Subject: Wheeled robot for our assembly halls

Hello,

We run small-batch assembly for several manufacturers, in halls laid out for people. We can't find staff to carry parts between racks and benches. We want a wheeled robot with a humanlike upper body: two arms with hands, and a head that sees, on a driven base. We would take 50 a year.

Each hand must carry 7.5 kg, also with both arms stretched out level, and grip tools and crates made for human hands. The lowest bench is 600 mm high. The top shelf is at 1,500 mm, and the robot has to look down on what lies there. Yet a conveyor bridge on the way leaves only 1,500 mm of headroom. Doors are 800 mm wide and 2,000 mm high, and it has to turn on the spot in aisles of 1.2 m. Benches and racks are open underneath up to 400 mm above the floor, so it may reach in there.

It should drive at 2.5 km/h or more and manage ramps of 1 in 12 with its load held close. Our platform lift limits it to 110 kg unloaded. Our chargers are for 48 V; please plan for 1.5 hours of work at an average of 500 W. The halls are dry, so IP20 is enough.

People work beside it. It must stop for anyone in its path and have a stop button. If the power fails, neither arms, body nor load may drop.

I understand that you have the shop one expects of a robot builder: sheet metal work, machining, welding, printing in plastics, painting and electronics assembly, with outside firms for casting, moulding, forming, gears and forgings, and the usual catalogue suppliers.

Could you send us a proposal?

Kind regards,
Head of production

The designer's answer:

## A shelf and a bridge at the same height

The eyes must look over 1,500 mm, and the whole robot must pass under 1,500 mm. Its antennas end 111 mm above the eyes. Folded, the eyes are therefore at 1,389 mm at most; to see the shelf they should reach about 1,600 mm. The body has to rise by at least 211 mm.

The other hard case is 15 kg on level arms. From shoulder to palm is 265 + 243 + 125 = 633 mm, so the load alone puts 7.5 × 9.81 × 0.633 = 47 N m on each shoulder and tries to tip the robot over its nose.

| Choice | Option | Verdict |
|---|---|---|
| Lift | Telescopic mast | Rises 211 mm easily, but can't move the chest back against a load |
| | One swinging 250 mm link | For 211 mm it swings from 10° to 82° and drags the chest 204 mm back, away from low benches |
| | **Two folding links** | Height and reach are set separately |
| Base | Castors front and rear | Supports the nose, but front castors stand in the floor scanner's view |
| | **Two driven wheels in front, two castors behind** | Turns on the spot; tipping needs a guard and skids |
| Arm gears | Planetary | 160:1 takes three stages, and each adds play |
| | **Strain wave** | One stage, hollow for cables |
| Fingers | Cords from the forearm | Twelve drives' cords cross the wrists and need brakes |
| | **Worm drives in the hand** | A 5.2° lead locks without power |

## The folding column

The lower link leans back 10 to 82°, the upper one forward 10 to 95°. Height changes by 250 × (2 cos 10° − cos 82° − cos 95°) = 479 mm. With the links at 82° and 10° the chest sits 204 mm further back than with equal angles.

A narrow guide link in front of each main link forms a parallelogram, so the chest stays upright without a third drive. The guide's pivots lie 42 mm ahead and 92 mm above or below the main ones. The two links stay at least 57 mm apart, so with both stages at 10°, 15 kg at arm's length, 0.72 m ahead of the knee, puts about 147 N × 0.72 m / 0.057 m = 1.9 kN into the guide, on two 6002 bearings at each eye. The arms' own 2 × 19 N m add at least 0.7 kN; the share of chest and head has to be worked out before these bearings are released. The main links' passive pivots have 6005 bearings.

## What each axis must hold

Own weights are estimates.

| Axis | Needs, N m | Rated / peak |
|---|---|---|
| Lifts | 56 kg × 9.81 × 0.25 = 137 | 140 / 229 |
| Waist yaw | 2 × 66 × 0.083 = 11, arms level on the ramp | 64 / 120 |
| Shoulder pitch, roll | 47 + 19 for the arm = 66 | 64 / 120 |
| Arm yaw, elbow | 27 + 6 = 33 | 40 / 70 |
| Forearm roll | 9.8, wrist bent 60° and 50°; the brake holds it | 9 / 18 |
| Wrist pitch | 7.5 × 9.81 × 0.1275 + 0.7 = 10.1 | 11.5 / 18 |
| Wrist yaw | 10.1 | 9 / 18 |
| Neck | 1 | 1.7 / 4 |
| Wheel | (106.5 + 15) kg × 9.81 × 0.083 = 99 N on the ramp; × 0.1 / 2 = 4.9 | 12 / 30 |
| Finger | 18.4 N × 0.036 = 0.66, hooked at the middle joint; 1.45 on the middle of a level tip's pad, held by the worm but above the peak | 0.7 / 1.2 |

Eleven joints are modules that we build in three sizes, with common shaft, cable tube, encoders and driver board. A shoulder motor gives 0.56 N m × 160 × 0.72 = 64 N m. A lift's brake holds 1.8 × 160 = 288 N m.

Forearm and wrist use bought 52 mm actuators. Wrist pitch is driven by a belt, which keeps its actuator out of the crowded wrist: 18 N m at a 25.5 mm radius pulls 706 N, and eleven teeth bear 11 × 44 × 1.6 = 774 N.

At its peak torque the shoulder yoke's driven cheek has about 31 MPa. The upper arm link is the most stressed arm piece, at an estimated 125 MPa, still to be tested.

## Keeping the castors down

Weight lies low and behind the wheels: a 15 mm steel chassis, with the battery at the rear door and a 20 mm ballast plate under its tail, between the castors. The base is at most 343 mm high, so 200 mm of its nose goes under a bench before the chest touches.

The castors carry about 467 N empty, but only 172 N with 15 kg at arm's length and both links at 45°. At 82° and 10° it is 432 N. With both at 10°, some 9 kg of knee and links stand 96 mm further forward; with 0.405 m between wheels and castors, that takes 9 × 9.81 × 0.096 / 0.405 = 21 N off the 172 and leaves 151 N. The ballast gives 4.18 × 9.81 × 0.369 / 0.405 = 37 N of that; without it 114 N would be left, too little for the guard. These are estimates to be tested. A load cell over each castor therefore reports to the safety relay. Under 380 N the robot creeps at 0.1 m/s; under 150 N the drives lose power and all brakes close.

A scanner looks out under the skirt. From 0.84 m/s at 0.6 m/s² the robot needs 0.59 m, or 0.71 m with reaction, and the field ends 0.9 m ahead of the nose. That leaves 190 mm, but with the links at 82° and 10° level arms put the fingertips 745 − 204 − 305 = 236 mm ahead of the nose. At 0.1 m/s the field ends 150 mm ahead, but with equal angles the fingertips are at 745 − 305 = 440 mm. The field must reach further at both speeds.

## Fifty robots a year

No moulds, except one forming tool.

| Pieces | Material | Process | What it asks of the shape |
|---|---|---|---|
| Chassis, ballast | S235 | Laser, drilling, milled slots | Flat plates |
| Column side plates, link cheeks, arm links | 7075-T6 | Milling | Open pockets, rounded inside corners |
| Guide links, bridges | 6061-T6 | Milling | The same |
| Chest frame | 6061-T6 | Laser, milling | Flat plates, screwed edge to face |
| Housings, caps | 6061-T6 | Turning | Round, few milled features |
| Shafts, axles | 42CrMo4 | Turning | Round steps, bearing seats to k5 |
| Body and arm covers | PA12 | Powder printing, paint | 2 to 2.5 mm walls with bosses |
| Base shell | ABS | Thermoforming, routing | Drawn skin, no bosses; rails bonded in |
| Grip pads | NBR | Laser | Flat sheet |

Gears, motors, brakes, bearings, hub wheels, castors, computers, sensors and battery are bought.

## Cables through the joints

An 8.8 mm trunk climbs inside the column, with bows that give length as it folds. Each arm has one 4.5 mm bus that runs from driver to driver through the hollow shafts; a coil below the upper arm takes up its yaw.

## Building it, and getting back in

Modules come first, then chassis and pedestal. The chest frame is built round its three modules. The column is closed stage by stage, each held by its brake. Head and arms follow, then the chest and base covers. The base shell has a slot from column to door, so it comes off with the column standing. The battery slides out through the door.

## Check against the brief

| Target | Verdict |
|---|---|
| 7.5 kg a hand, arms level | **Missed in part.** Shoulder and wrist yaw exceed their continuous rating, so brakes hold that pose. The guard lets the robot only creep with it unless the column leans back, and forbids it as soon as the column leans forward. The shoulders need drives rated for at least 66 N m, forearm roll and wrist yaw for 10.1, plus what the added weight asks of them. Our next size for the shoulders is 110 mm across, so the chest frame, 96 mm deep inside, must grow. The ballast brings the 36 N that the guard would miss with both links at 10°, and 1 N more. A reserve for the estimates, and what heavier arms and the skids take off the castors, must come from more ballast, within the 110 kg |
| Grip on tools and crates | **Missed in part.** The finger drives must be strong enough for the 1.45 N m of a load on the tips; the grip is then to be tested |
| 600 mm bench | Met for reach: shoulders sink to 1,008 mm, palms reach 180 mm past the nose. Lifting a full load there is to be tested |
| See a 1,500 mm shelf | Met: eyes at 1,692 mm. Placing a full load there is to be tested |
| 1,500 mm bridge | Met: 1,323 mm over the antennas |
| Door 800 × 2,000 mm | Met: about 720 × 1,802 mm, arms at rest |
| Turn in 1.2 m | Met: about 1.01 m, arms down |
| Under 400 mm | Met: 343 mm |
| 2.5 km/h | Met forward and empty: 480°/s × 100 mm = 3.0 km/h. With a full load, only while the column leans back |
| Ramp 1 in 12 | Brakes hold 160 N against 99 N; nose down, the slope takes load off the castors. How much has to be worked out against the guard's 150 N, then driving down tested |
| 110 kg | **Missed with the changes.** 101 kg specified; the pieces' estimated masses, used for the loads above, add up to about 106.5, which leaves 3.5 kg and has to be confirmed by weighing. Four larger shoulder drives take about 4: 3.2 for gears, motors and brakes, 0.8 for housings. Lifts, wrists, fingers, the deeper chest frame, skids, edge and more ballast come on top, so other pieces must get lighter |
| 48 V, 1.5 h at 500 W | Met: 960 Wh / 500 W = 1.9 h |
| IP20 | To be tested |
| Stops for people, stop button | **Missed in part.** Scanner ahead and two-channel button fitted; the field is too short for outstretched arms, and stopping distance is to be tested with a longer one. How fast and hard the arms may move beside people has to be worked out. Backward, only the limit of 0.1 m/s protects people. A pressure-sensitive edge round sides and back must stop it at a touch, also in turns, which must be slow enough for that and made with the arms drawn in, since the edge can't feel what outstretched hands sweep. How it crosses the battery door, and how it feels a foot under the skirt, which ends 98 mm above the floor, has to be worked out |
| Nothing drops | Brakes or worms at every joint of arms, hands, neck and column; to be tested under load |

Nothing supports the nose, so stability depends on the guard, which can't help when someone leans on the outstretched hands. Skids ahead of the wheels, just clear of the floor, must catch it; their gap at the ramp's foot and the scanner's view past them have to be worked out. Both neck servos have a brake, since the head could nod without one when power fails.

The lifts have only 2 % in hand at their rating, about 1 kg. The larger shoulder drives use that up, so the lifts need a higher rating too.

The audio interface's two M4 × 8 screws would end flush with the bus junction behind them. A 0.5 mm washer under each head prevents a long one from bottoming.

The model that follows doesn't yet have the stronger drives in shoulders, wrists, fingers and lifts, the deeper chest frame, the further ballast, the skids, the edge and the scanner's longer field. I hold back its release until it has them all.

design.py (build123d, millimetres) builds the pieces and their assembly, and ends with product, the parts list, where each made piece names the folder of its shop programs. Its other words: bodies: what moves as one, the first standing still; joins: how the copies of a body hold; joints: a tree, each at 0 in the pose drawn; loops: pins that close a linkage; couples: gears, screws, belts and cables; rolls: how it runs on the floor; cables: drawn only; order: each copy with the way it comes from, and how far; show: about six seconds of the product at work; along: threaded on before the wire is fixed; yearly: how many are made in a year; spec: the ratings, loads, sizes and flows of such a product; drives: what moves each axis; tools: tool points with their payload. Part 1 of 5:

FILE: design.py
"""A wheeled two-arm humanoid on a folding lift column. Millimetres and degrees; the robot faces -Y, its left arm is at +X."""

import math
from collections import defaultdict
from functools import cache

from build123d import *


# ---------------------------------------------------------------- skeleton and pose
TRACK, WHEEL_Y, WHEEL_D, TYRE_W = 444, -107, 200, 72
LIFT_Y, LIFT_Z = 44, 343  # axis of the lower lift drive
LINK, KNEE = 250, 272  # between the pivots of a lift link, and of the knee
GUIDE_AHEAD, GUIDE_RISE = 42, 92  # from a main pivot to the pivot of the black guide link
LEAN = 45  # both stages, from upright
KNEE_Y = LIFT_Y + LINK * math.sin(math.radians(LEAN))
KNEE_Z = LIFT_Z + LINK * math.cos(math.radians(LEAN)) + KNEE / 2
WAIST_Z = 2 * KNEE_Z - LIFT_Z  # axis of the upper lift drive
SHOULDER_X, SHOULDER_Z = 242, 1349
YAW_SEAM, UPPER_ARM = 164, 265  # below the shoulder
ROLL_SEAM, FOREARM = 87, 243  # below the elbow
NECK_Z = 1433
POSE = {"shoulder pitch": -10, "shoulder roll": 5, "elbow": 30, "wrist pitch": 10, "wrist yaw": 9, "finger": 10, "thumb swing": 75, "thumb": 24}

# ---------------------------------------------------------------- features that all pieces share
X, Y, Z = Vector(1, 0, 0), Vector(0, 1, 0), Vector(0, 0, 1)
HERE = Location()
LEAD_IN, SEAT_TIGHT, SEAT_FREE = 0.5, 0.02, 0.02  # bearing seats are N7, or H7 where the ring slides or is bonded
PILOT, PILOT_H, PILOT_PLAY = 20, 2, 0.04  # the spigot that centres each link on its drive
DOWEL_PLAY, DOWEL_LEAD_IN, SLOT_TRAVEL = 0.02, 0.4, 1  # a dowel's slot is as wide as its sliding hole, and so much longer
# Machine screws are of class 12.9. They and the set screws go in with medium thread-locker; bonded seats take retaining compound.
# Screws by size: pitch, clearance hole, counterbore, head diameter.
METRIC = {2: (0.4, 2.4, 4.4, 3.8), 2.5: (0.45, 2.9, 5.2, 4.5), 3: (0.5, 3.4, 6.2, 5.5), 4: (0.7, 4.5, 7.8, 7), 5: (0.8, 5.5, 9.5, 8.5), 6: (1, 6.6, 11, 10), 8: (1.25, 9, 14.5, 13)}
TAPPING = {2.2: (1.8, 2.6, 4.8, 4.2), 2.9: (2.35, 3.4, 6.2, 5.5), 3.9: (3.1, 4.5, 8, 7.4)}  # the pilot hole in place of the pitch
BEARINGS = {6002: (15, 32, 9, 20.4), 6005: (25, 47, 12, 32), 6701: (12, 18, 4, 13.9), 6803: (17, 26, 5, 19.9), 6805: (25, 37, 7, 28.8)}  # bore, outside, width, outside of the inner ring


def block(x0, x1, y0, y1, z0, z1, radius=0, along=Axis.Z):
    """A box between these limits, with the edges along one axis rounded."""
    (x0, x1), (y0, y1), (z0, z1) = sorted((x0, x1)), sorted((y0, y1)), sorted((z0, z1))
    box = Solid.make_box(x1 - x0, y1 - y0, z1 - z0, Plane((x0, y0, z0)))
    return box.fillet(radius, box.edges().filter_by(along)) if radius else box


def rod(d, low, high, at=HERE):
    """A cylinder along the Z of at."""
    return Solid.make_cylinder(d / 2, high - low, Plane.XY.offset(low)).moved(at)


def turned(*corners):
    """A solid of revolution about Z through corners (diameter, z); a third number chamfers that corner."""
    points = []
    for before, corner, after in zip(corners[-1:] + corners, corners, corners[1:] + corners[:1]):
        here, *others = (Vector(c[0] / 2, 0, c[1]) for c in (corner, before, after))
        points += [here + (other - here).normalized() * corner[2] for other in others] if len(corner) > 2 else [here]
    return Solid.revolve(Face(Wire.make_polygon(points)), 360, Axis.Z)


def tube(outside, bore, low, high):
    return turned((bore, low), (outside, low), (outside, high), (bore, high))


def seat(d, depth, at=HERE):
    """A bore that goes down from the XY of at, with a lead-in."""
    return turned((0, -depth), (d, -depth), (d, -LEAD_IN), (d + 2 * LEAD_IN, 0), (0, 0)).moved(at)


def bearing_seat(number, at):
    _, outside, width, _ = BEARINGS[number]
    return seat(outside - SEAT_TIGHT, width, at)


def outline(*corners):
    """A face through corners (u, v); a third number rounds that corner."""
    edges, ends = [], []
    for before, corner, after in zip(corners[-1:] + corners, corners, corners[1:] + corners[:1]):
        here = Vector(corner[:2])
        back, on = ((Vector(c[:2]) - here).normalized() for c in (before, after))
        leg = corner[2] / math.tan(math.radians(back.get_angle(on)) / 2) if len(corner) > 2 else 0
        ends.append((here + back * leg, here + on * leg))
        edges += [Edge.make_tangent_arc(ends[-1][0], -back, ends[-1][1])] if leg else []
    edges += [Edge.make_line(a[1], b[0]) for a, b in zip(ends, ends[1:] + ends[:1]) if (a[1] - b[0]).length > 1e-6]
    return Face(Wire.combine(edges)[0])


def lobes(*circles):
    """The face inside a band laid anticlockwise round circles (u, v, radius); it leaves one of negative radius outside, and turns sharply at one of radius 0."""
    runs = []
    for (u0, v0, r0), (u1, v1, r1) in zip(circles, circles[1:] + circles[:1]):
        a, b = Vector(u0, v0), Vector(u1, v1)
        out = (b - a).normalized().rotate(Axis.Z, -math.degrees(math.acos((r0 - r1) / (b - a).length)))
        runs.append((a + out * r0, b + out * r1))
    arcs = [Edge.make_tangent_arc(a[1], a[1] - a[0], b[0]) for a, b in zip(runs, runs[1:] + runs[:1]) if (a[1] - b[0]).length > 1e-6]
    return Face(Wire.combine([Edge.make_line(*run) for run in runs] + arcs)[0])


def prism(sketch, along, low, high):
    """A sketch drawn out along an axis: its u, v are y, z along X; x, z along Y; x, y along Z."""
    plane = Plane.YZ.offset(low) if along is X else Plane.XZ.offset(-high) if along is Y else Plane.XY.offset(low)
    return Solid.extrude(plane * sketch, plane.z_dir * (high - low))


def cove(u, v, du, dv, along, low, high):
    """The fillet in an inside corner at u, v, which reaches du and dv from it."""
    radius = abs(du)
    return prism(outline((u, v), (u + du, v), (u + du, v + dv), (u, v + dv)), along, low, high) - prism(Pos(u + du, v + dv) * Face(Wire.make_circle(radius)), along, low, high)


def cut(*solids):
    add(list(solids), mode=Mode.SUBTRACT)


def keep(solid):
    add(solid, mode=Mode.INTERSECT)


def facing(way, point=(0, 0, 0), across=None):
    """A place whose Z points this way, and whose X lies along across."""
    return Location(Plane(point, across or (Y if abs(way.X) > 0.9 else X - way * way.X), way))


def bolt_circle(d, angles, z=0, at=HERE):
    return [at * Pos(d / 2 * math.cos(math.radians(a)), d / 2 * math.sin(math.radians(a)), z) for a in angles]


SIX, FOUR = range(30, 360, 60), range(45, 360, 90)
WASHER = (8, 4.3, 0.5)  # ISO 7092 for M4: outside, bore, thickness


class Screws:
    """A set of screws: each spot is where a head bears, Z out of the work; grip is the length down to the thread."""

    def __init__(self, d, length, grip, spots, kind="Screw"):
        self.d, self.length, self.grip, self.spots, self.kind = d, length, grip, list(spots), kind
        self.pitch, self.hole, self.counterbore, self.head = METRIC.get(d) or TAPPING[d]
        self.name = f"{kind} M{d}x{length}" if d in METRIC else f"Tapping screw {d}x{length}"

    def at(self, place):
        return Screws(self.d, self.length, self.grip, [place * spot for spot in self.spots], self.kind)

    def clearance(self, sunk=0, through=None):
        """Cuts the holes that they pass, with counterbores so far above the heads' seats."""
        low = -(through or self.grip + 0.01)
        top = [(self.hole, 0), (self.counterbore, 0), (self.counterbore, sunk), (0, sunk)] if sunk else [(self.hole, 0.01), (0, 0.01)]
        cut(*[turned((0, low), (self.hole, low), *top).moved(spot) for spot in self.spots])

    def thread_end(self, through=None):
        return -(self.grip + through if through else self.length + 2 * self.pitch)

    def tapped(self, through=None):
        """Cuts their threads: through a wall of that thickness, or blind, with the tap drill going on below."""
        top, end = 0.01 - self.grip, self.thread_end(through)
        if self.d in TAPPING:
            hole = rod(self.pitch, end if through else -self.length - 1, top)
        elif through:
            hole = rod(self.d, end - 0.01, top)
        else:
            core, floor = self.d - self.pitch, end - 2 * self.pitch
            hole = turned((0, floor - 0.3 * core), (core, floor), (core, end), (self.d, end), (self.d, top), (0, top))
        cut(*[hole.moved(spot) for spot in self.spots])

    def listed(self, through=None):
        """The same threads, for the data of a bought unit."""
        ends = lambda spot, z: [round(v, 3) for v in (spot * Pos(0, 0, z)).position]
        return [{"male": False, "d": self.d, "pitch": self.pitch, "from": ends(spot, -self.grip), "to": ends(spot, self.thread_end(through))} for spot in self.spots]

    def bosses(self, low=None, high=70):
        """Pillars round them in a cover, from the face that they clamp out to the wall."""
        return [rod(self.counterbore + 3.6, -self.grip if low is None else low, high, spot) for spot in self.spots]


class Dowels:
    """Locating pins, ISO 2338 m6: each spot lies in a joint's face. Half of the pin is pressed in below it; the piece that comes on along Z slides over the other half."""

    def __init__(self, d, spots):
        self.d, self.length, self.spots = d, {4: 10, 6: 16}[d], list(spots)
        self.name = f"Dowel {d}x{self.length}"

    def at(self, place):
        return Dowels(self.d, [place * spot for spot in self.spots])

    def ream(self, d, through, way=HERE):
        core, end = self.d - 0.2, -(through or self.length / 2 + 0.5)
        floor = [(0, end)] if through else [(0, end - 1 - 0.3 * core), (core, end - 1), (core, end)]
        cut(*[turned(*floor, (d, end), (d, -DOWEL_LEAD_IN), (d + 2 * DOWEL_LEAD_IN, 0), (0, 0)).moved(spot * way) for spot in self.spots])

    def pressed(self, through=None):
        self.ream(self.d - 0.02, through)

    def slipped(self, through=None):
        self.ream(self.d + DOWEL_PLAY, through, Rot(180, 0, 0))

    def first(self):
        return Dowels(self.d, self.spots[:1])


class Slot:
    """For the last of these dowels, which then only keeps the piece from turning. It points at what places the piece: the first dowel, or a spigot."""

    def __init__(self, dowels, through=None, spigot=None):
        spot = dowels.spots[-1]
        out, line = -spot.z_axis.direction, (spigot or dowels.spots[0]).position - spot.position
        self.at, self.through = facing(out, spot.position, line - out * line.dot(out)), bool(through)
        self.width, self.depth = dowels.d + DOWEL_PLAY, through or dowels.length / 2 + 0.5

    def cut(self):
        section = lambda z, r: Pos(0, 0, z) * lobes((-SLOT_TRAVEL / 2, 0, r), (SLOT_TRAVEL / 2, 0, r)).outer_wire()
        r = self.width / 2
        cut(Solid.make_loft([section(-self.depth, r), section(-DOWEL_LEAD_IN, r), section(0, r + DOWEL_LEAD_IN)], ruled=True).moved(self.at))


def make_screw(d, length):
    with BuildPart() as screw:  # ISO 4762
        head = METRIC[d][3]
        add(turned((0, -length), (d, -length, 0.12 * d), (d, 0), (head, 0), (head, d, 0.1 * d), (0, d)))
        with BuildSketch(Plane.XY.offset(d)):
            RegularPolygon(0.4 * d, 6, major_radius=False)
        extrude(amount=-0.55 * d, mode=Mode.SUBTRACT)
    return screw.part


def make_set_screw(d, length):
    with BuildPart() as screw:  # ISO 4026
        add(turned((0, -length), (d, -length, 0.12 * d), (d, 0), (0, 0)))
        with BuildSketch():
            RegularPolygon(d / 4, 6, major_radius=False)
        extrude(amount=-0.5 * d, mode=Mode.SUBTRACT)
    return screw.part


def make_tapping_screw(d, length):
    with BuildPart() as screw:
        head = TAPPING[d][3]
        add(turned((0, -length), (0.2 * d, -length), (d, 0.8 * d - length), (d, 0), (head, 0), (head, 0.48 * d), (0.65 * head, 0.83 * d), (0, 0.83 * d)))
        with BuildSketch(Plane.XY.offset(0.45 * d)):
            Rectangle(0.5 * head, 0.1 * head)
            Rectangle(0.1 * head, 0.5 * head)
        extrude(amount=d, mode=Mode.SUBTRACT)
    return screw.part


def make_dowel(d, length, chamfer=0.2):
    with BuildPart() as dowel:
        add(turned((0, 0), (d, 0, chamfer), (d, length, chamfer), (0, length)))
    return dowel.part


def make_washer():
    """z = 0 is the face that the screw's head bears on."""
    with BuildPart() as washer:
        outside, bore, thickness = WASHER
        add(tube(outside, bore, -thickness, 0))
    return washer.part


def make_inner_ring(number):
    bore, _, width, split = BEARINGS[number]
    with BuildPart() as inner:
        add(turned((bore, 0, 0.3), (split, 0), (split, width), (bore, width, 0.3)))
    return inner.part


def make_outer_ring(number):
    """With its balls and seals, which stand back from the faces."""
    _, outside, width, split = BEARINGS[number]
    with BuildPart() as outer:
        land = (2 * outside + split) / 3
        add(turned((split + 0.1, 0.3), (land, 0.3), (land, 0), (outside, 0, 0.3), (outside, width, 0.3), (land, width), (land, width - 0.3), (split + 0.1, width - 0.3)))
    return outer.part


# ---------------------------------------------------------------- outer shapes
# A row is one section across Z: z, x from, x to, y from, y to, fullness (2 is an ellipse, 6 nearly square).
WALL, SEAM = 2.5, 0.4  # of the printed covers; the gap between two halves
HEAD_ROWS = [(1472, -32, 32, -52, -12, 2.4), (1477, -55, 55, -66, 12, 2.4), (1490, -81, 81, -81, 48, 2.4), (1510, -102, 102, -93, 82, 2.4), (1535, -113, 113, -102, 103, 2.5), (1565, -116, 116, -106, 111, 2.5),
             (1600, -108, 108, -104, 105, 2.5), (1625, -92, 92, -89, 89, 2.5), (1643, -67, 67, -63, 65, 2.4), (1651, -44, 44, -39, 43, 2.3), (1653, -26, 26, -20, 26, 2.2)]
CHEST_ROWS = [(1056, -72, 72, -50, 50, 4), (1062, -78, 78, -57, 57, 4), (1090, -95, 95, -67, 66, 4), (1141, -117, 117, -83, 78, 3.8), (1198, -133, 133, -96, 87, 3.7), (1255, -143, 143, -103, 93, 3.7),
              (1312, -146, 146, -103, 94, 3.7), (1362, -146, 146, -96, 89, 3.8), (1390, -144, 144, -86, 82, 3.9), (1403, -135, 135, -75, 73, 3.8), (1410, -121, 121, -65, 64, 3.7), (1415, -103, 103, -53, 53, 3.6), (1418, -84, 84, -40, 41, 3.5)]
LINK_ROWS = [(-50, -68, 68, -5, 5, 5), (-45, -74, 74, -21, 21, 5), (-30, -80, 80, -39, 39, 5), (0, -85, 85, -49, 49, 5.5), (60, -89, 89, -49, 49, 5.5), (125, -90, 90, -48, 48, 5.5),
             (190, -89, 89, -48, 48, 5.5), (250, -86, 86, -48, 48, 5.5), (280, -81, 81, -38, 38, 5), (294, -75, 75, -21, 21, 5), (299, -69, 69, -5, 5, 5)]
KNEE_ROWS = [(-184, -68, 68, -11, 11, 6), (-178, -70, 70, -25, 25, 6), (-164, -72, 72, -40, 40, 6), (-136, -73, 73, -49, 49, 6), (-80, -74, 74, -56, 52, 5.5), (0, -74, 74, -68, 54, 5),
             (80, -74, 74, -56, 52, 5.5), (136, -73, 73, -49, 49, 6), (164, -72, 72, -40, 40, 6), (178, -70, 70, -25, 25, 6), (183, -68, 68, -14, 14, 6)]
UPPER_ARM_ROWS = [(0.5 - YAW_SEAM, -52.5, 52.5, -52.5, 52.5, 2), (-125, -57, 57, -55, 55, 2.2), (-65, -57, 57, -58, 58, 2.8), (0, -57, 57, -63, 63, 3.6), (25, -52, 52, -62, 62, 3.6), (44, -39, 39, -59, 59, 3.5),
                  (55, -23, 23, -49, 49, 3), (60, -8, 8, -22, 22, 2.5)]
ELBOW_ROWS = [(16, -44, 44, -42, 42, 5), (31, -45.5, 45.5, -34, 34, 4.6), (48, -46.2, 46.2, -30, 30, 3.6), (74, -49, 49, -39, 39, 2.5), (UPPER_ARM - YAW_SEAM - 0.5, -52, 52, -52, 52, 2)]
ELBOW_R, ELBOW_W = 47, 93  # the barrel over the elbow drive
FORK_ROWS = [(0.5 - ROLL_SEAM, -46, 46, -46, 46, 2), (-76, -49, 49, -46, 46, 2.2), (-61, -60, 60, -45, 45, 3), (-42, -63, 63, -45, 45, 3.8), (0, -63, 63, -44, 44, 4.6), (22, -62, 62, -40, 40, 4.6), (36, -58, 58, -28, 28, 4.2), (44, -51, 51, -11, 11, 3.5)]
FOREARM_ROWS = [(-38, -44, 52, -10, 10, 4), (-28, -49, 54, -26, 26, 4), (0, -53, 56, -39, 39, 4), (42, -53, 56, -44, 44, 3.6), (80, -47, 52, -43, 43, 3), (120, -46, 47, -44, 44, 2.4), (FOREARM - ROLL_SEAM - 0.5, -46, 46, -46, 46, 2)]
GUARD_ROWS = [(-48, 40, 65, -7, 7, 3), (-42, 28, 70, -21, 21, 3.5), (-25, 14, 74, -33, 33, 4), (0, 4, 75, -39, 39, 4), (50, -4, 74, -41, 41, 4), (88, -4, 73, -39, 39, 3.8), (108, 4, 69, -31, 31, 3.4), (121, 20, 54, -15, 15, 3)]
WRIST_ROWS = [(-72, -27, 27, -42, 42, 5.5), (-56, -29, 29, -44.5, 44.5, 5.5), (-40, -31, 31, -47, 47, 6), (-32, -31, 31, -47, 47, 6), (0, -30, 30, -46, 46, 6), (16, -26, 26, -45, 45, 6), (26, -17, 17, -44, 44, 6), (31, -5, 5, -42, 42, 6)]
PALM_ROWS = [(-148, -13, 13.5, -39, 39, 6), (-132, -17, 15.5, -40, 40, 5.5), (-108, -24, 17, -39, 39, 4.2), (-88, -26, 18, -37, 37, 3.6), (-72.5, -22, 18, -33, 33, 3)]
PEDESTAL_ROWS = [(295, -87, 87, -88, 300, 9), (375, -74, 74, -56, 300, 9), (438, -64, 64, -31, 300, 9), (450, -62, 62, -26, 300, 9), (455, -55, 55, -19, 300, 9)]
HOOD_SIDE = [(20, 295), (20, 452), (34, 452), (66, 412, 20), (140, 368, 40), (240, 300), (200, 297)]  # y, z: the sloping back of the pedestal
WAIST_COVER = (146, -35, 106, 856, 1050)  # width, front, back, bottom, top
# The base shell: the left half of its plan at the skirt and at the rim (x, y from front to back), and the rim's height.
SKIRT_Z, DECK_Z, SHELL_WALL = 98, 291, 3
SKIRT_PLAN = [(0, -305), (130, -291), (238, -255), (290, -222), (315, -175), (321, -70), (320, 60), (314, 190), (300, 285), (258, 323), (140, 338), (0, 342)]
RIM_PLAN = [(0, -284), (125, -263), (226, -217), (276, -183), (300, -145), (305, -60), (302, 60), (295, 180), (285, 270), (245, 306), (132, 320), (0, 324)]
RIM_Z = [340, 341, 342, 343, 340, 325, 310, 309, 320, 321, 309, 303]
VISOR_EDGE = [(-125, 1600), (-78, 1599), (-52, 1590), (-38, 1568), (-40, 1542), (-48, 1513), (-49, 1490), (-42, 1462)]  # y, z


def section(z, x0, x1, y0, y1, fullness):
    """One closed, smooth outline across Z."""
    points = []
    for k in range(24):
        c, s = math.cos(math.radians(15 * k + 7.5)), math.sin(math.radians(15 * k + 7.5))
        c, s = (math.copysign(abs(v) ** (2 / fullness) ** 0.35, v) for v in (c, s))
        reach = (abs(c) ** fullness + abs(s) ** fullness) ** (-1 / fullness)
        points.append(((x0 + x1 + (x1 - x0) * c * reach) / 2, (y0 + y1 + (y1 - y0) * s * reach) / 2, z))
    return ring(points)


def ring(points):
    return Wire([Edge.make_spline([Vector(p) for p in points], periodic=True, parameters=list(range(len(points) + 1)))])


def even(rows, count):
    """Rows at even steps, on curves that pass through the given ones and never overshoot them."""
    steps = [math.hypot(b[0] - a[0], max(abs(v - u) for u, v in zip(a[1:5], b[1:5]))) for a, b in zip(rows, rows[1:])]
    rates = [[(v - u) / h for u, v in zip(a, b)] for a, b, h in zip(rows, rows[1:], steps)]
    slopes = [rates[0], *([2 * p * q / (p + q) if p * q > 0 else 0 for p, q in zip(a, b)] for a, b in zip(rates, rates[1:])), rates[-1]]
    out = []
    for i in range(count):
        s, k = i * sum(steps) / (count - 1), 0
        while k < len(steps) - 1 and s > steps[k]:
            s, k = s - steps[k], k + 1
        t, h = s / steps[k], steps[k]
        out.append([(1 + 2 * t) * (1 - t) ** 2 * a + t * (1 - t) ** 2 * h * p + t * t * (3 - 2 * t) * b + t * t * (t - 1) * h * q for a, b, p, q in zip(rows[k], rows[k + 1], slopes[k], slopes[k + 1])])
    return out


def sculpt(rows, wall=0, opens=""):
    """A smooth solid through rows; with a wall, the room inside it, which runs out at the ends that opens names ("bottom", "top")."""
    count = min(2 * len(rows) + 2, 22)
    if wall:
        low = rows[0][0] + (-1 if "bottom" in opens else wall)
        high = rows[-1][0] + (1 if "top" in opens else -wall)
        fine, rows = even(rows, 120), []
        for k, row in enumerate(fine):
            near = [r for r in fine if abs(r[0] - row[0]) < wall]
            sides = [(max if way > 0 else min)(r[i] + way * math.sqrt(wall**2 - (r[0] - row[0]) ** 2) for r in near) for i, way in ((1, 1), (2, -1), (3, 1), (4, -1))]
            if low <= row[0] <= high and min(sides[1] - sides[0], sides[3] - sides[2]) > 4:
                rows.append([row[0], *sides, row[5]])
        rows[0][0] = low if "bottom" in opens else rows[0][0]
        rows[-1][0] = high if "top" in opens else rows[-1][0]
    return Solid.make_loft([section(*row) for row in even(rows, count)])


@cache
def base_skin(wall=0, longer=0):
    """Skirt, rounded rim and dished deck in one surface; with a wall, the room under it. A longer skirt is trimmed after forming."""
    whole = lambda half, flip: half + [flip(p) for p in half[-2:0:-1]]
    skirt, rim = (whole([Vector(p) for p in plan], lambda p: Vector(-p.X, p.Y)) for plan in (SKIRT_PLAN, RIM_PLAN))
    centre, lines = Vector(0, LIFT_Y), []
    for k, (low, high, top) in enumerate(zip(skirt, rim, whole(RIM_Z, float))):
        run = (high - rim[k - 1]).normalized() + (rim[(k + 1) % len(rim)] - high).normalized()
        inward, up = Vector(-run.Y, run.X).normalized(), Vector(0, 0, 1)
        line = [low + (high - low) * (0.6 * t + 0.4 * t * t) + inward * wall + up * (SKIRT_Z - bool(wall) + (top - 18 - SKIRT_Z) * t) for t in (0, 0.3, 0.6, 0.82, 0.94)]
        line = [line[0] - (line[1] - line[0]) * (longer / (line[1] - line[0]).Z)] * bool(longer) + line
        line += [high + inward * (18 - (18 - wall) * math.cos(math.radians(a))) + up * (top - 18 + (18 - wall) * math.sin(math.radians(a))) for a in (5, 35, 65, 92)]
        edge = high + inward * 19
        line += [centre + (edge - centre) * t + up * (DECK_Z - wall + (top - DECK_Z) * share) for t, share in ((0.95, 0.93), (0.86, 0.72), (0.7, 0.38), (0.5, 0.1), (0.3, 0), (0.1, 0))]
        lines.append(line)
    rows = even([[v for p in points for v in (p.Z, p.X, p.Y)] for points in zip(*lines)], 56)
    return Solid.make_loft([ring(list(zip(row[1::3], row[2::3], row[::3]))) for row in rows])


@cache
def yoke_skin(wall=0):
    """Shoulder yoke: a rounded U that ends in two shallow round caps."""
    with BuildPart() as skin:
        with Locations((-45.5, 0, 0)):
            Box(91 - 2 * wall, 134 - 2 * wall, 76 - 2 * wall)
        fillet(skin.edges().filter_by(Axis.Z).group_by(Axis.X)[0], 13 - wall)
        fillet(skin.faces().filter_by(Axis.Z).edges().filter_by(lambda e: e.center().X < -5), 7 - wall)
        with BuildSketch() as cap:
            with BuildLine():
                Polyline((0, 71 - wall), (0, wall - 71))
                Spline((0, 71 - wall), (25, 68.5 - wall), (43 - wall / 2, 62 - wall), (51 - wall, 51), tangents=((1, 0), (0, -1)))
                Line((51 - wall, 51), (51 - wall, -51))
                Spline((0, wall - 71), (25, wall - 68.5), (43 - wall / 2, wall - 62), (51 - wall, -51), tangents=((1, 0), (0, 1)))
            make_face()
        revolve(axis=Axis.Y)
    return skin.part


@cache
def waist_skin(wall=0):
    width, front, back, bottom, top = WAIST_COVER
    box = block(wall - width / 2, width / 2 - wall, front + wall, back - wall, bottom - 20 * bool(wall), top - wall, 16 - wall)
    box = box.fillet(7 - wall, box.edges().group_by(Axis.Z)[-1])
    return box if wall else box.fillet(12, box.edges().group_by(Axis.Z)[0])


@cache
def collar(wall=0):
    """The scoop round the neck: a U seen from the front, whose sides blend into the shoulders and whose floor rolls off over the breast."""
    front = lobes((0, 1462, 98 + wall), (99, 1393, wall - 21), (150, 1428 - wall, 0), (0, 1600, 0), (-150, 1428 - wall, 0), (-99, 1393, wall - 21))
    side = outline((-108 + wall, 1340), (-77 + wall, 1401 - wall, 52 - wall), (110, 1404 - wall), (110, 1500), (-108 + wall, 1500))
    return prism(front, Y, -120, 120) & prism(side, X, -150, 150)


@cache
def visor_zone(gap=0):
    """All that lies in front of the visor's edge."""
    edge = [Vector(-130, y + gap, z + gap) for y, z in VISOR_EDGE]
    outline = Wire([Edge.make_spline(edge), *Wire.make_polygon([edge[-1], Vector(-130, edge[0].Y, edge[-1].Z), edge[0]], close=False).edges()])
    return Solid.extrude(Face(outline), (260, 0, 0))


# ---------------------------------------------------------------- joint modules
# Z is the axis, with z = 0 at the back of the gear and the output toward +Z. The three sizes share shaft, tube, encoders, board and cap.
# With the gear's ratio and friction, each brake holds about three times what weight and payload ask of the joint.
SHIELD_T, FLANGE_T, MOUNT_T = 3, 9, 8
GEAR_ROOM, WAVE_Z = 22, (14, 21)
STACK_Z, WINDING_Z = (-21, -11), (-26, -6)
REAR_BEARING_Z, REAR_WALL_Z, HUB_Z, BRAKE_Z = -32, -33.5, -41, -45.5
TAIL_BEARING_Z, TUBE_TOP, WASHER_Z = -48, 33, (5, 5.8)
# Both encoder rings are absolute: a master track of 32 pole pairs, and inside it a nonius of 31. They face their chips across 0.4, and each chip has both its rows over its own ring.
RING_Z, MOTOR_RING, OUTPUT_RING = (-50.2, -48.7), (44.5, 30.6), (28.4, 11.5)
POLE_PAIRS, MOTOR_TRACKS, OUTPUT_TRACKS = 32, (2, 4), (1.28, 3.6)  # the width of a pole, and the distance between the tracks
BOARD_Z, BOARD_T, CAP_Z, REAR_D, REAR_BORE, BOARD_BORE = -51.5, 1.6, -62, 66, 54, 13
TUBE_D, TUBE_BORE, ROTOR_SEAT, IDLER_Z, LEAD_HOLE = 12, 10, 24, -63, 5.5
WAVE_FLAT, HUB_FLAT = 7, 7.5  # from the axis to the flats that drive wave generator and brake
ROTOR_BEARING_SEAT = BEARINGS[6803][1] + SEAT_FREE  # the rear ring is bonded; the front one slides against its wave washer
BOARD_D, IDLER_CAP_D, SOCKET_X = REAR_D - 0.4, REAR_D + 3, (19, 29)
BOARD_AT = facing(-Z, (0, 0, BOARD_Z))
# On the board. Wires and pins pass it outside the motor's encoder ring. A bus has five cores: 48 V, its return, the CAN pair and the stop line.
PAD_R, BUS_PIN_D, BRAKE_PADS = 24.5, 1.7, (-5, -24.2)
BUS_IN = [Pos(PAD_R, y, 0) for y in (-5, 0, 3, 4.8, 6.6)]
# Where the bus goes on down the tube, a bar on two soldered posts squeezes its cores on to the board, so that no twist reaches their solder.
BUS_OUT_ANGLE, CORE_D, CORE_PITCH, CORE_SQUEEZE = -35, 2, 2.1, 0.3
BUS_OUT = bolt_circle(2 * PAD_R, [BUS_OUT_ANGLE + a for a in (9.5, 0, -7.5, -12, -16.5)])
BUS_CLAMP, POST_X, POST_H, POST_HOLE = Rot(0, 0, BUS_OUT_ANGLE) * Pos(13, 0, BOARD_T), 6.5, 1.5, 3
CLAMP_POSTS = [Pos(0, side * POST_X, 0) for side in (1, -1)]
CLAMP_SCREWS = Screws(2, 4, 1.6, [post * Pos(0, 0, POST_H + 1.6) for post in CLAMP_POSTS])
CAP_PCD, CAP_ANGLES = 60, (60, 180, 300)
CAP_SCREWS = Screws(3, 12, BOARD_Z - CAP_Z - 3, bolt_circle(CAP_PCD, CAP_ANGLES, 0, facing(-Z, (0, 0, CAP_Z + 3))))
CARRIER_Z, CARRIER_PILOT = -47, 76  # the large brake is wider than the board, which then stands on a carrier
CARRIER_SCREWS = Screws(3, 10, CARRIER_Z - BOARD_Z, bolt_circle(84, (90, 210, 330), 0, facing(-Z, (0, 0, BOARD_Z))))


class Size:
    """One size of strain-wave gear unit, with its frameless motor."""

    def __init__(self, number, d, face, ring, output, spigot, room, stator, ring_screw, ring_pcd, out_screw, out_pcd, ratio, rated, peak, amps, brake, grams):
        vars(self).update({name: value for name, value in locals().items() if name != "self"})
        self.barrel, self.rotor, self.carrier = stator + 6, round(0.6 * stator), brake > REAR_BORE
        self.lead = Rot(0, 0, 165) * Pos(brake / 2 - 2, 0, 0)  # where the motor's leads pass the rear wall and the brake

    def brake_screws(self):
        return Screws(3, 16, 9.5, bolt_circle(self.brake - 8, (0, 120, 240), 0, facing(-Z, (0, 0, BRAKE_Z + 2.5))))

    def mount(self, plate=MOUNT_T):
        """Through a link's ring plate (so thick under the heads), gear and shield into the housing."""
        grip = plate + self.ring + SHIELD_T
        return Screws(self.ring_screw, 5 * int((grip + FLANGE_T) / 5), grip, bolt_circle(self.ring_pcd, range(0, 360, 60), self.ring + plate))

    def drive(self, length, grip):
        """Through the driven link into the output, from whose face they are placed."""
        return Screws(self.out_screw, length, grip, bolt_circle(self.out_pcd, SIX, grip))

    def output_threads(self):
        return self.drive(1, 0).at(Pos(0, 0, self.face))

    def rear_mount(self):
        """Through gear, shield and the housing's flange into a link behind it."""
        grip = self.ring + SHIELD_T + FLANGE_T
        return Screws(self.ring_screw, grip + 10, grip, bolt_circle(self.ring_pcd, SIX, self.ring))

    def holding_screws(self):
        """They keep gear, shield and housing together until the module is mounted."""
        return Screws(2.5, 20, 10 + SHIELD_T, bolt_circle(self.ring_pcd, (15, 195), 10))

    def ring_dowel(self, rear=False):
        """Clocks the module on the link that carries it."""
        spot, = bolt_circle(self.ring_pcd, (135,), -SHIELD_T - FLANGE_T if rear else self.ring)
        return Dowels(4, [spot * Rot(180 * rear, 0, 0)])

    def output_dowel(self):
        """Clocks the driven link, on the output's face; with both dowels, the zero that the module has stored holds on any robot."""
        return Dowels(4, bolt_circle(self.out_pcd, (180,)))

    def through_holes(self):
        """In gear ring and shield; the smallest size can be mounted from either side."""
        for screws in (self.mount(0), *[self.rear_mount()] * (self.number == 17)):
            screws.clearance()


SIZES = {
    17: Size(17, d=80, face=32, ring=18, output=60, spigot=64, room=44, stator=60, ring_screw=3, ring_pcd=73, out_screw=4, out_pcd=46, ratio=120, rated=40, peak=70, amps=5, brake=52, grams=(270, 240, 60, 150, 50)),
    20: Size(20, d=90, face=32, ring=18, output=70, spigot=73, room=52, stator=68, ring_screw=4, ring_pcd=82, out_screw=5, out_pcd=48, ratio=160, rated=64, peak=120, amps=6.5, brake=52, grams=(370, 350, 90, 190, 70)),
    25: Size(25, d=110, face=37, ring=20, output=85, spigot=88, room=64, stator=85, ring_screw=5, ring_pcd=100, out_screw=6, out_pcd=60, ratio=160, rated=140, peak=229, amps=4, brake=72, grams=(570, 590, 150, 300, 110)),
}
S17, S20, S25 = SIZES.values()


def make_gear_ring(size):
    """Outer ring of the crossed-roller bearing, with the flexspline's flange."""
    with BuildPart() as gear:
        add(turned((size.room, 0, 0.5), (size.d, 0, 0.5), (size.d, size.ring, 0.5), (size.spigot - PILOT_PLAY, size.ring), (size.spigot - PILOT_PLAY, size.ring + 3, 0.4), (size.output + 0.1, size.ring + 3), (size.output + 0.1, 3), (size.room, 3)))
        size.through_holes()
        size.holding_screws().clearance(size.ring - 10)
        size.ring_dowel().pressed()
    return gear.part


def make_gear_output(size):
    """Inner ring and circular spline."""
    with BuildPart() as gear:
        top = size.face + PILOT_H
        add(turned((size.room + 0.4, 3.1), (size.output, 3.1), (size.output, size.face, 0.5), (PILOT - PILOT_PLAY, size.face), (PILOT - PILOT_PLAY, top, 0.5), (TUBE_BORE, top, 0.5), (TUBE_BORE, TUBE_TOP),
                   (TUBE_D + 0.04, TUBE_TOP), (TUBE_D + 0.04, GEAR_ROOM, 0.5), (size.room + 0.4, GEAR_ROOM)))
        size.output_threads().tapped(size.face - GEAR_ROOM)
        size.output_dowel().at(Pos(0, 0, size.face)).pressed()
    return gear.part


def make_wave_generator(size):
    with BuildPart() as wave:
        add(tube(size.room - 0.6, 15, *WAVE_Z))
        add(block(WAVE_FLAT + 0.03, 9, -4, 4, *WAVE_Z))
    return wave.part


def make_stator(size):
    with BuildPart() as stator:
        add(tube(size.stator - 0.04, size.rotor + 1, *STACK_Z))
        add(tube(size.stator - 6, size.rotor + 3, *WINDING_Z))
    return stator.part


def make_rotor(size):
    with BuildPart() as rotor:
        add(tube(size.rotor, ROTOR_SEAT, STACK_Z[0] - 2, STACK_Z[1] + 2))
    return rotor.part


def make_motor_housing(size):
    with BuildPart() as housing:
        flange = -SHIELD_T - FLANGE_T
        end, outside, bore = (CARRIER_Z, size.barrel, CARRIER_PILOT) if size.carrier else (BOARD_Z, REAR_D, REAR_BORE)
        neck = [(size.barrel, -31, 1), (outside, -31)] if size.barrel > outside else []
        add(turned((size.stator, -SHIELD_T, LEAD_IN), (size.d, -SHIELD_T, 0.5), (size.d, flange, 0.5), (size.barrel, flange), *neck, (outside, end, 0.5), (bore, end, 0.5), (bore, REAR_WALL_Z), (23.5, REAR_WALL_Z),
                   (23.5, REAR_BEARING_Z), (ROTOR_BEARING_SEAT, REAR_BEARING_Z), (ROTOR_BEARING_SEAT, -27, LEAD_IN), (size.stator - 3, -27), (size.stator - 3, STACK_Z[0]), (size.stator, STACK_Z[0])))
        size.mount(0).tapped(FLANGE_T)
        size.holding_screws().tapped(FLANGE_T)
        if size.number == 17:
            size.rear_mount().clearance()
            size.ring_dowel(rear=True).pressed(FLANGE_T)
        size.brake_screws().tapped(6.5)
        (CARRIER_SCREWS if size.carrier else CAP_SCREWS).tapped()
        cut(rod(LEAD_HOLE, REAR_WALL_Z, -27, size.lead))
    return housing.part


def make_board_carrier():
    with BuildPart() as carrier:
        pilot = CARRIER_PILOT - PILOT_PLAY
        add(turned((REAR_BORE, BOARD_Z, 0.5), (S25.barrel, BOARD_Z, 0.5), (S25.barrel, CARRIER_Z), (pilot, CARRIER_Z), (pilot, CARRIER_Z + 2, 0.4), (S25.brake + 1, CARRIER_Z + 2), (S25.brake + 1, CARRIER_Z), (REAR_BORE, CARRIER_Z)))
        CARRIER_SCREWS.clearance()
        CAP_SCREWS.tapped(CARRIER_Z - BOARD_Z)
        cut(block(-14, 2, -2.5, 2.5, BOARD_Z, CARRIER_Z, 2.4).moved(S25.lead))
    return carrier.part


def make_lead_grommet():
    with BuildPart() as grommet:
        add(turned((3, REAR_WALL_Z), (LEAD_HOLE, REAR_WALL_Z, 0.4), (LEAD_HOLE, -27), (7.5, -27), (7.5, -26.2), (3, -26.2, 0.3)))
    return grommet.part


def make_bearing_shield(size):
    """Carries the front bearing and the grease seal, and centres gear and housing on each other."""
    with BuildPart() as shield:
        add(turned((ROTOR_BEARING_SEAT, -5, LEAD_IN), (size.stator - PILOT_PLAY, -5, 0.5), (size.stator - PILOT_PLAY, -SHIELD_T), (size.d, -SHIELD_T, 0.5), (size.d, 0, 0.5), (size.room - PILOT_PLAY, 0), (size.room - PILOT_PLAY, 3, 0.5), (33, 3), (33, 11, 0.5),
                   (25, 11, LEAD_IN), (25, 7), (22, 7), (22, WASHER_Z[1]), (ROTOR_BEARING_SEAT, WASHER_Z[1])))
        size.through_holes()
        size.holding_screws().clearance()
    return shield.part


def make_wave_washer():
    with BuildPart() as washer:  # 1.5 high when free; drawn flat, and 0.2 into the shield
        add(tube(25.8, 22.4, WASHER_Z[0], WASHER_Z[1] + 0.2))
    return washer.part


def make_rotor_shaft():
    with BuildPart() as shaft:  # bearing seats k5 for 6803; wave generator, rotor, brake hub and encoder hub are bonded
        add(turned((12.5, WAVE_Z[1]), (14.96, WAVE_Z[1], 0.4), (14.96, WAVE_Z[0]), (17.01, WAVE_Z[0], 0.5), (17.01, 0), (19.5, 0), (19.5, -6), (ROTOR_SEAT - 0.04, -6, 0.5), (ROTOR_SEAT - 0.04, -23), (27, -23), (27, -25), (19.5, -25),
                   (19.5, -27), (17.01, -27), (17.01, -34, 0.4), (15.96, -34), (15.96, HUB_Z, 0.3), (14.96, HUB_Z), (14.96, HUB_Z - 2.7, 0.3), (12.5, HUB_Z - 2.7)))
        cut(block(WAVE_FLAT, 9, -6, 6, *WAVE_Z), block(HUB_FLAT, 9, -6, 6, HUB_Z, -34))
    return shaft.part


def make_cable_tube():
    with BuildPart() as pipe:  # drawn tube, bonded against a shoulder in the output; its tail runs in the 6701 and carries the output encoder's ring
        journal, ring_seat, land = TUBE_D - 0.02, OUTPUT_RING[1] - 0.04, TAIL_BEARING_Z + 6
        add(turned((TUBE_BORE, TUBE_TOP, 0.3), (TUBE_D, TUBE_TOP, 0.3), (TUBE_D, land + 1), (journal, land), (journal, RING_Z[1]), (ring_seat, RING_Z[1]), (ring_seat, RING_Z[0], 0.2), (TUBE_BORE, RING_Z[0], 0.3)))
    return pipe.part


def make_shaft_seal():
    with BuildPart() as seal:  # the lip is drawn free, 1 under the shaft
        add(turned((25, 7), (25, 11), (16, 11), (16, 10), (22.5, 9.5), (22.5, 7)))
    return seal.part


def make_brake_magnet(size):
    with BuildPart() as brake:
        add(turned((36, BRAKE_Z), (size.brake, BRAKE_Z), (size.brake, REAR_WALL_Z), (30, REAR_WALL_Z), (30, BRAKE_Z + 1.5), (36, BRAKE_Z + 1.5)))
        size.brake_screws().clearance(3)
        cut(block(-4, 6, -3, 3, BRAKE_Z, REAR_WALL_Z, 2.9).moved(size.lead))
    return brake.part


def make_brake_disc():
    with BuildPart() as disc:
        add(tube(29.8, 16, HUB_Z + 0.5, -34))
        add(block(HUB_FLAT + 0.03, 10, -4, 4, HUB_Z + 0.5, -34))
    return disc.part


def make_encoder_hub():
    """On the rotor shaft's tail. It carries the motor's encoder ring, and the sealed bearing that centres the cable tube and keeps the gear's grease from brake and board."""
    with BuildPart() as hub:
        (outside, bore), floor, back = MOTOR_RING, TAIL_BEARING_Z + BEARINGS[6701][2], TAIL_BEARING_Z - 0.3
        bearing, flange, room = BEARINGS[6701][1] - SEAT_TIGHT, BRAKE_Z - 1.1, OUTPUT_RING[0] + 0.6  # the flange passes over the brake's screws
        add(turned((15, HUB_Z, 0.3), (22, HUB_Z, 0.3), (22, flange), (outside, flange, 0.3), (outside, RING_Z[1]), (bore - 0.04, RING_Z[1]), (bore - 0.04, RING_Z[0] + 0.2, 0.3), (room, RING_Z[0] + 0.2),
                   (room, back), (bearing, back, 0.3), (bearing, floor), (15, floor)))
    return hub.part


def make_encoder_ring(outside, bore):
    with BuildPart() as encoder:
        add(tube(outside, bore, *RING_Z))
    return encoder.part


def make_driver_board():
    with BuildPart() as board:
        add(tube(BOARD_D, BOARD_BORE, 0, BOARD_T))
        with Locations(*bolt_circle(CAP_PCD, CAP_ANGLES)):
            Hole(1.6)
        with Locations(*BUS_IN[:2], *BUS_OUT[:2]):
            Hole(BUS_PIN_D / 2)
        with Locations(*[BUS_CLAMP * post for post in CLAMP_POSTS]):
            Hole(POST_HOLE / 2)
    return board.part


def make_clamp_post():
    with BuildPart() as post:
        add(turned((2, -1.4), (POST_HOLE - 0.2, -1.4), (POST_HOLE - 0.2, 0), (4.35, 0), (4.35, POST_H), (2, POST_H)))
    return post.part


def make_bus_clamp():
    with BuildPart() as clamp:
        add(block(-2.5, 2.5, -POST_X - 2.5, POST_X + 2.5, POST_H, POST_H + CLAMP_SCREWS.grip, 2))
        add(block(-2.5, 2.5, 2.3 - POST_X, POST_X - 2.3, POST_H, POST_H + 3.4))
        cut(*[rod(CORE_D, -3, 3, facing(X, (0, k * CORE_PITCH, CORE_D / 2 - CORE_SQUEEZE))) for k in (-1, 0, 1)])
        CLAMP_SCREWS.clearance()
    return clamp.part

def make_bus_socket():
    """Lies in the cap's notch, so that the bus is plugged from outside."""
    with BuildPart() as socket:
        face = BOARD_Z - BOARD_T
        add(block(*SOCKET_X, -7.8, 7.8, face - 5.4, face))
        cut(prism(outline((-7, face - 4.9), (5.6, face - 4.9), (7, face - 3.5), (7, face - 0.5), (-7, face - 0.5)), X, SOCKET_X[1] - 6, SOCKET_X[1]))
    return socket.part


def make_module_cap(idler=False):
    """Covers the board. In a fork it also carries the 6805 idler bearing, and a skirt centres it on the housing and takes that bearing's load past the board."""
    with BuildPart() as cap:
        rim = BOARD_Z - BOARD_T
        hub = [(28, CAP_Z), (28, IDLER_Z), (25.01, IDLER_Z), (25.01, IDLER_Z - 7.5, 0.5), (19, IDLER_Z - 7.5), (19, CAP_Z + 2)] if idler else [(BOARD_BORE, CAP_Z, 0.5), (BOARD_BORE, CAP_Z + 2, 0.5)]
        skirt = [(REAR_D + 0.06, rim), (REAR_D + 0.06, BOARD_Z + 4, 0.4), (IDLER_CAP_D, BOARD_Z + 4, 0.3), (IDLER_CAP_D, CAP_Z, 0.5)] if idler else [(REAR_D, rim, 0.5), (REAR_D, CAP_Z, 0.5)]
        add(turned((REAR_BORE - 4, CAP_Z + 2), (REAR_BORE - 4, CAP_Z + 5), (REAR_BORE, CAP_Z + 5), (REAR_BORE, rim, 0.5), *skirt, *hub))
        CAP_SCREWS.clearance()
        cut(*[prism(lobes((CAP_PCD / 2, 0, 3.5), (REAR_D, 0, 3.5)), Z, CAP_Z, CAP_Z + 3).rotate(Axis.Z, a) for a in CAP_ANGLES])  # the heads lie in notches
        cut(block(20, 40, -9, 9, CAP_Z + 2, 0, 3.2, Axis.X))  # cable way
    return cap.part


def make_cap_grommet():
    with BuildPart() as grommet:
        add(turned((9, CAP_Z - 1.5, 0.5), (17, CAP_Z - 1.5, 0.5), (17, CAP_Z), (BOARD_BORE, CAP_Z), (BOARD_BORE, CAP_Z + 2.5, 0.4), (9, CAP_Z + 2.5, 0.5)))
    return grommet.part


# ---------------------------------------------------------------- lift column
# Both stages are alike, the upper one turned over. Pedestal and waist plates are drawn about their drive's axis, with the guide pivot up; a link runs along Z from its drive to the knee.
PLATE_IN, PLATE_OUT = 41, 55  # all six side plates
CHEEK_IN, CHEEK_OUT, CHEEK_R = 62, 72, 38
GUIDE_W, GUIDE_R, GUIDE_BACK, GUIDE_RIM, PIN_D, PIN_L = 54, 22, 42, 3.5, 15, 108
GUIDE_BAY, GUIDE_BAYS = 64, ((25, 23, 35), (93, 36, 38), (161, 38, 25))  # between its ribs: where a bay starts, and how far back its side panel reaches at both ends
CHASSIS_Z, CHASSIS_T = 116, 15
FOOT_Z = CHASSIS_Z + CHASSIS_T - LIFT_Z
LIFT_MODULE = facing(X, (CHEEK_IN - S25.face, 0, 0), Y)
LOWER_MODULE, UPPER_MODULE = LIFT_MODULE * Rot(0, 0, -60), LIFT_MODULE * Rot(0, 0, 30)  # each socket faces its cable
LIFT_MOUNT = S25.mount(8)
LIFT_OUTPUT = facing(X, (CHEEK_IN, 0, 0), Z)
LIFT_DRIVE = S25.drive(16, 6).at(LIFT_OUTPUT)
AXLE_SCREWS = Screws(6, 12, 6, bolt_circle(42, FOUR, 6))  # from the face of a stub axle
BRIDGE_Y, BRIDGE_Z = (-8, 12), (146, 194)
BRIDGE_SCREWS = {side: Screws(6, 20, 6, [facing(X * side, (side * (CHEEK_IN + 6), 2, z)) for z in (154, 170, 186)]) for side in (1, -1)}
LINK_COVER_SCREWS = {side: Screws(3, 10, 3, [facing(Y, (side * (CHEEK_IN + CHEEK_OUT) / 2, CHEEK_R + 3, z)) for z in (115, 205)]) for side in (1, -1)}
TRUNK_D, LIFT_CABLE_D, LIFT_CABLE_X, SADDLE_Z = 8.8, 5, 10, 185
SADDLE_SCREWS = Screws(4, 12, 6, [facing(Y, (x, BRIDGE_Y[1] + 6, SADDLE_Z)) for x in (-22, 22)])
FOOT_SCREWS = {side: Screws(8, 30, CHASSIS_T, [facing(-Z, (side * 48, y, FOOT_Z - CHASSIS_T)) for y in (-68, -8, 53)]) for side in (1, -1)}
# Two dowels under each side plate keep its bores in line with those of the other; the chassis has a hole for the front one and a slot for the rear one.
FOOT_DOWELS = {side: Dowels(6, [facing(-Z, (side * 48, y, FOOT_Z)) for y in (-54, 39)]) for side in (1, -1)}
KNEE_DOWELS = {side: Dowels(6, [facing(X * side, (side * PLATE_IN, y, z)) for y, z in ((-48, 12), (16, -12))]) for side in (1, -1)}
PEDESTAL_SCREWS = {side: Screws(3, 10, 3, [facing(X * side, (side * (PLATE_OUT + 3), -66, -26))]) for side in (1, -1)}
HOOD_SCREWS = {side: Screws(3, 8, 3, [facing(X * side, (side * (PLATE_OUT + 3), 57, -36))]) for side in (1, -1)}
KNEE_SCREWS = {side: Screws(6, 20, 7, [facing(X * side, (side * (PLATE_IN + 7), y, 0)) for y in (-40, -12, 16)]) for side in (1, -1)}
KNEE_COVER_SCREWS = {side: Screws(3, 10, 3, [facing(X * side, (side * (PLATE_OUT + 3), 20, z)) for z in (-58, 58)]) for side in (1, -1)}
WAIST_TOP = (-73, -59)  # in the turned-over frame of the upper drive
WAIST_TOP_SCREWS = {side: Screws(6, 20, 7, [facing(X * side, (side * (PLATE_IN + 7), y, sum(WAIST_TOP) / 2)) for y in (-33, 4, 41)]) for side in (1, -1)}
WAIST_DOWELS = {side: Dowels(6, [facing(X * side, (side * PLATE_IN, y, sum(WAIST_TOP) / 2)) for y in (-50, 15)]) for side in (1, -1)}
WAIST_COVER_SCREWS = {half: Screws(3, 10, 3, [facing(X * side, (side * (PLATE_OUT + 3), y, z)) for side in (1, -1) for y, z in spots]) for half, spots in (("front", ((-16, -64), (-48, 81))), ("back", ((24, -64),)))}
WAIST_SPACER, SHOULDER_SPACER, SPACER_D = 43, 23, 60
WAIST_OUTPUT = facing(Z, (0, -LIFT_Y, WAIST_TOP[0] - WAIST_SPACER), Y)
WAIST_DRIVE = S20.drive(60, WAIST_SPACER + 8).at(WAIST_OUTPUT)
LOWER, UPPER = Pos(0, LIFT_Y, LIFT_Z), Pos(0, LIFT_Y, WAIST_Z) * Rot(0, 180, 0)


def pin_screw(side, y, z):
    """The set screw that holds a guide pin, from the front."""
    return Screws(5, 6, 0, [facing(-Y, (side * 48, y - PIN_D / 2 - 6, z))], "Set screw")


def guide_eye(side, y, z, lug):
    cut(rod(PIN_D, -60, 60, facing(X, (0, y, z))), seat(PIN_D, 1, facing(X * side, (side * PLATE_OUT, y, z))))
    cut(rod(5, 0, lug + 4, facing(-Y, (side * 48, y, z))), seat(PILOT, PILOT_H + 0.5, facing(-X * side, (side * PLATE_IN, y, z))))


def axle_seat(side, z=0):
    place = facing(X * side, (side * PLATE_OUT, 0, z))
    cut(bearing_seat(6005, place), rod(41, -15, 0, place))


def lift_slot(module):
    return Slot(S25.ring_dowel().at(module), spigot=module)


def side_plate(side, sketch, windows, module):
    """A plate of pedestal or waist: the one at +X carries the lift module, the other the idler bearing."""
    add(prism(sketch, X, *sorted((side * PLATE_IN, side * PLATE_OUT))))
    if side > 0:
        cut(rod(S25.spigot, 0, 40, LIFT_MODULE), seat(S25.d + 1, 4, facing(-X, (PLATE_IN, 0, 0))))
        LIFT_MOUNT.at(module).clearance(2)
        lift_slot(module).cut()
    else:
        axle_seat(side)
    guide_eye(side, -GUIDE_AHEAD, GUIDE_RISE, 16)
    if windows:
        cut(*[prism(window, X, -60, 60) for window in windows])


def make_pedestal_plate(side):
    with BuildPart() as plate:
        sketch = lobes((-80, FOOT_Z, 0), (65, FOOT_Z, 0), (55, -34, 10), (0, 0, 60), (-GUIDE_AHEAD, GUIDE_RISE, 14.5), (-70, -34, 10))
        side_plate(side, sketch, [outline((y0, -180, 10), (y1, -180, 10), (y1, -76, 10), (y0, -76, 10)) for y0, y1 in ((-66, -14), (-2, 52))], LOWER_MODULE)
        FOOT_SCREWS[side].tapped()
        FOOT_DOWELS[side].pressed()
        for screws in (PEDESTAL_SCREWS, HOOD_SCREWS):
            screws[side].tapped(PLATE_OUT - PLATE_IN)
    return plate.part


def make_waist_plate(side):
    with BuildPart() as plate:
        sketch = lobes((-58, WAIST_TOP[0] + 4, 4), (48, WAIST_TOP[0] + 4, 4), (0, 0, 58), (-GUIDE_AHEAD, GUIDE_RISE, 16), (-58, 0, 4))
        side_plate(side, sketch, [], UPPER_MODULE)
        WAIST_TOP_SCREWS[side].clearance(7)
        WAIST_DOWELS[side].slipped(PLATE_OUT - PLATE_IN)
        for screws in WAIST_COVER_SCREWS.values():
            screws.tapped(PLATE_OUT - PLATE_IN)
    return plate.part


def make_waist_top():
    with BuildPart() as top:
        add(prism(outline((-PLATE_IN, -76, 10), (PLATE_IN, -76, 10), (PLATE_IN, 50), (-PLATE_IN, 50)), Z, *WAIST_TOP))
        cut(rod(PILOT, 0, 70, WAIST_OUTPUT), seat(PILOT, 1, facing(-Z, (0, -LIFT_Y, WAIST_TOP[0]))), block(-20, 20, -6, 40, *WAIST_TOP, 7))
        WAIST_DRIVE.clearance(7)
        S20.output_dowel().at(WAIST_OUTPUT * Pos(0, 0, WAIST_SPACER)).slipped(WAIST_TOP[1] - WAIST_TOP[0])
        for side in (1, -1):
            WAIST_TOP_SCREWS[side].tapped()
            WAIST_DOWELS[side].pressed()
    return top.part


def make_spacer(length):
    """The black drum between a size 20 output and its link."""
    with BuildPart() as spacer:
        add(turned((PILOT, 0, LEAD_IN), (SPACER_D, 0, 0.5), (SPACER_D, length, 0.5), (PILOT - PILOT_PLAY, length), (PILOT - PILOT_PLAY, length + PILOT_H, 0.5), (14, length + PILOT_H, 0.5), (14, 3), (PILOT, 3)))
        S20.drive(1, length).clearance()
        S20.output_dowel().slipped()
        S20.output_dowel().at(Pos(0, 0, length)).pressed()
    return spacer.part


def make_knee_plate(side):
    with BuildPart() as plate:
        guide = KNEE / 2 - GUIDE_RISE
        add(prism(lobes((0, -KNEE / 2, 33), (0, KNEE / 2, 33), (-GUIDE_AHEAD, guide, 15), (-GUIDE_AHEAD, -guide, 15)), X, *sorted((side * PLATE_IN, side * PLATE_OUT))))
        for way in (1, -1):
            axle_seat(side, way * KNEE / 2)
            guide_eye(side, -GUIDE_AHEAD, way * guide, 15)
            cut(block(-60, 60, -20, 10, way * 24, way * 98, 10, Axis.X))
        KNEE_SCREWS[side].clearance(7)
        KNEE_DOWELS[side].slipped(PLATE_OUT - PLATE_IN)
        KNEE_COVER_SCREWS[side].tapped(PLATE_OUT - PLATE_IN)
    return plate.part


def make_knee_bridge():
    with BuildPart() as bridge:
        add(prism(outline((-58, -20, 8), (24, -20), (24, 20), (-58, 20, 8)), X, -PLATE_IN, PLATE_IN))
        cut(block(-21, 21, -48, 16, -20, 20, 8))
        for side in (1, -1):
            KNEE_SCREWS[side].tapped()
            KNEE_DOWELS[side].pressed()
    return bridge.part
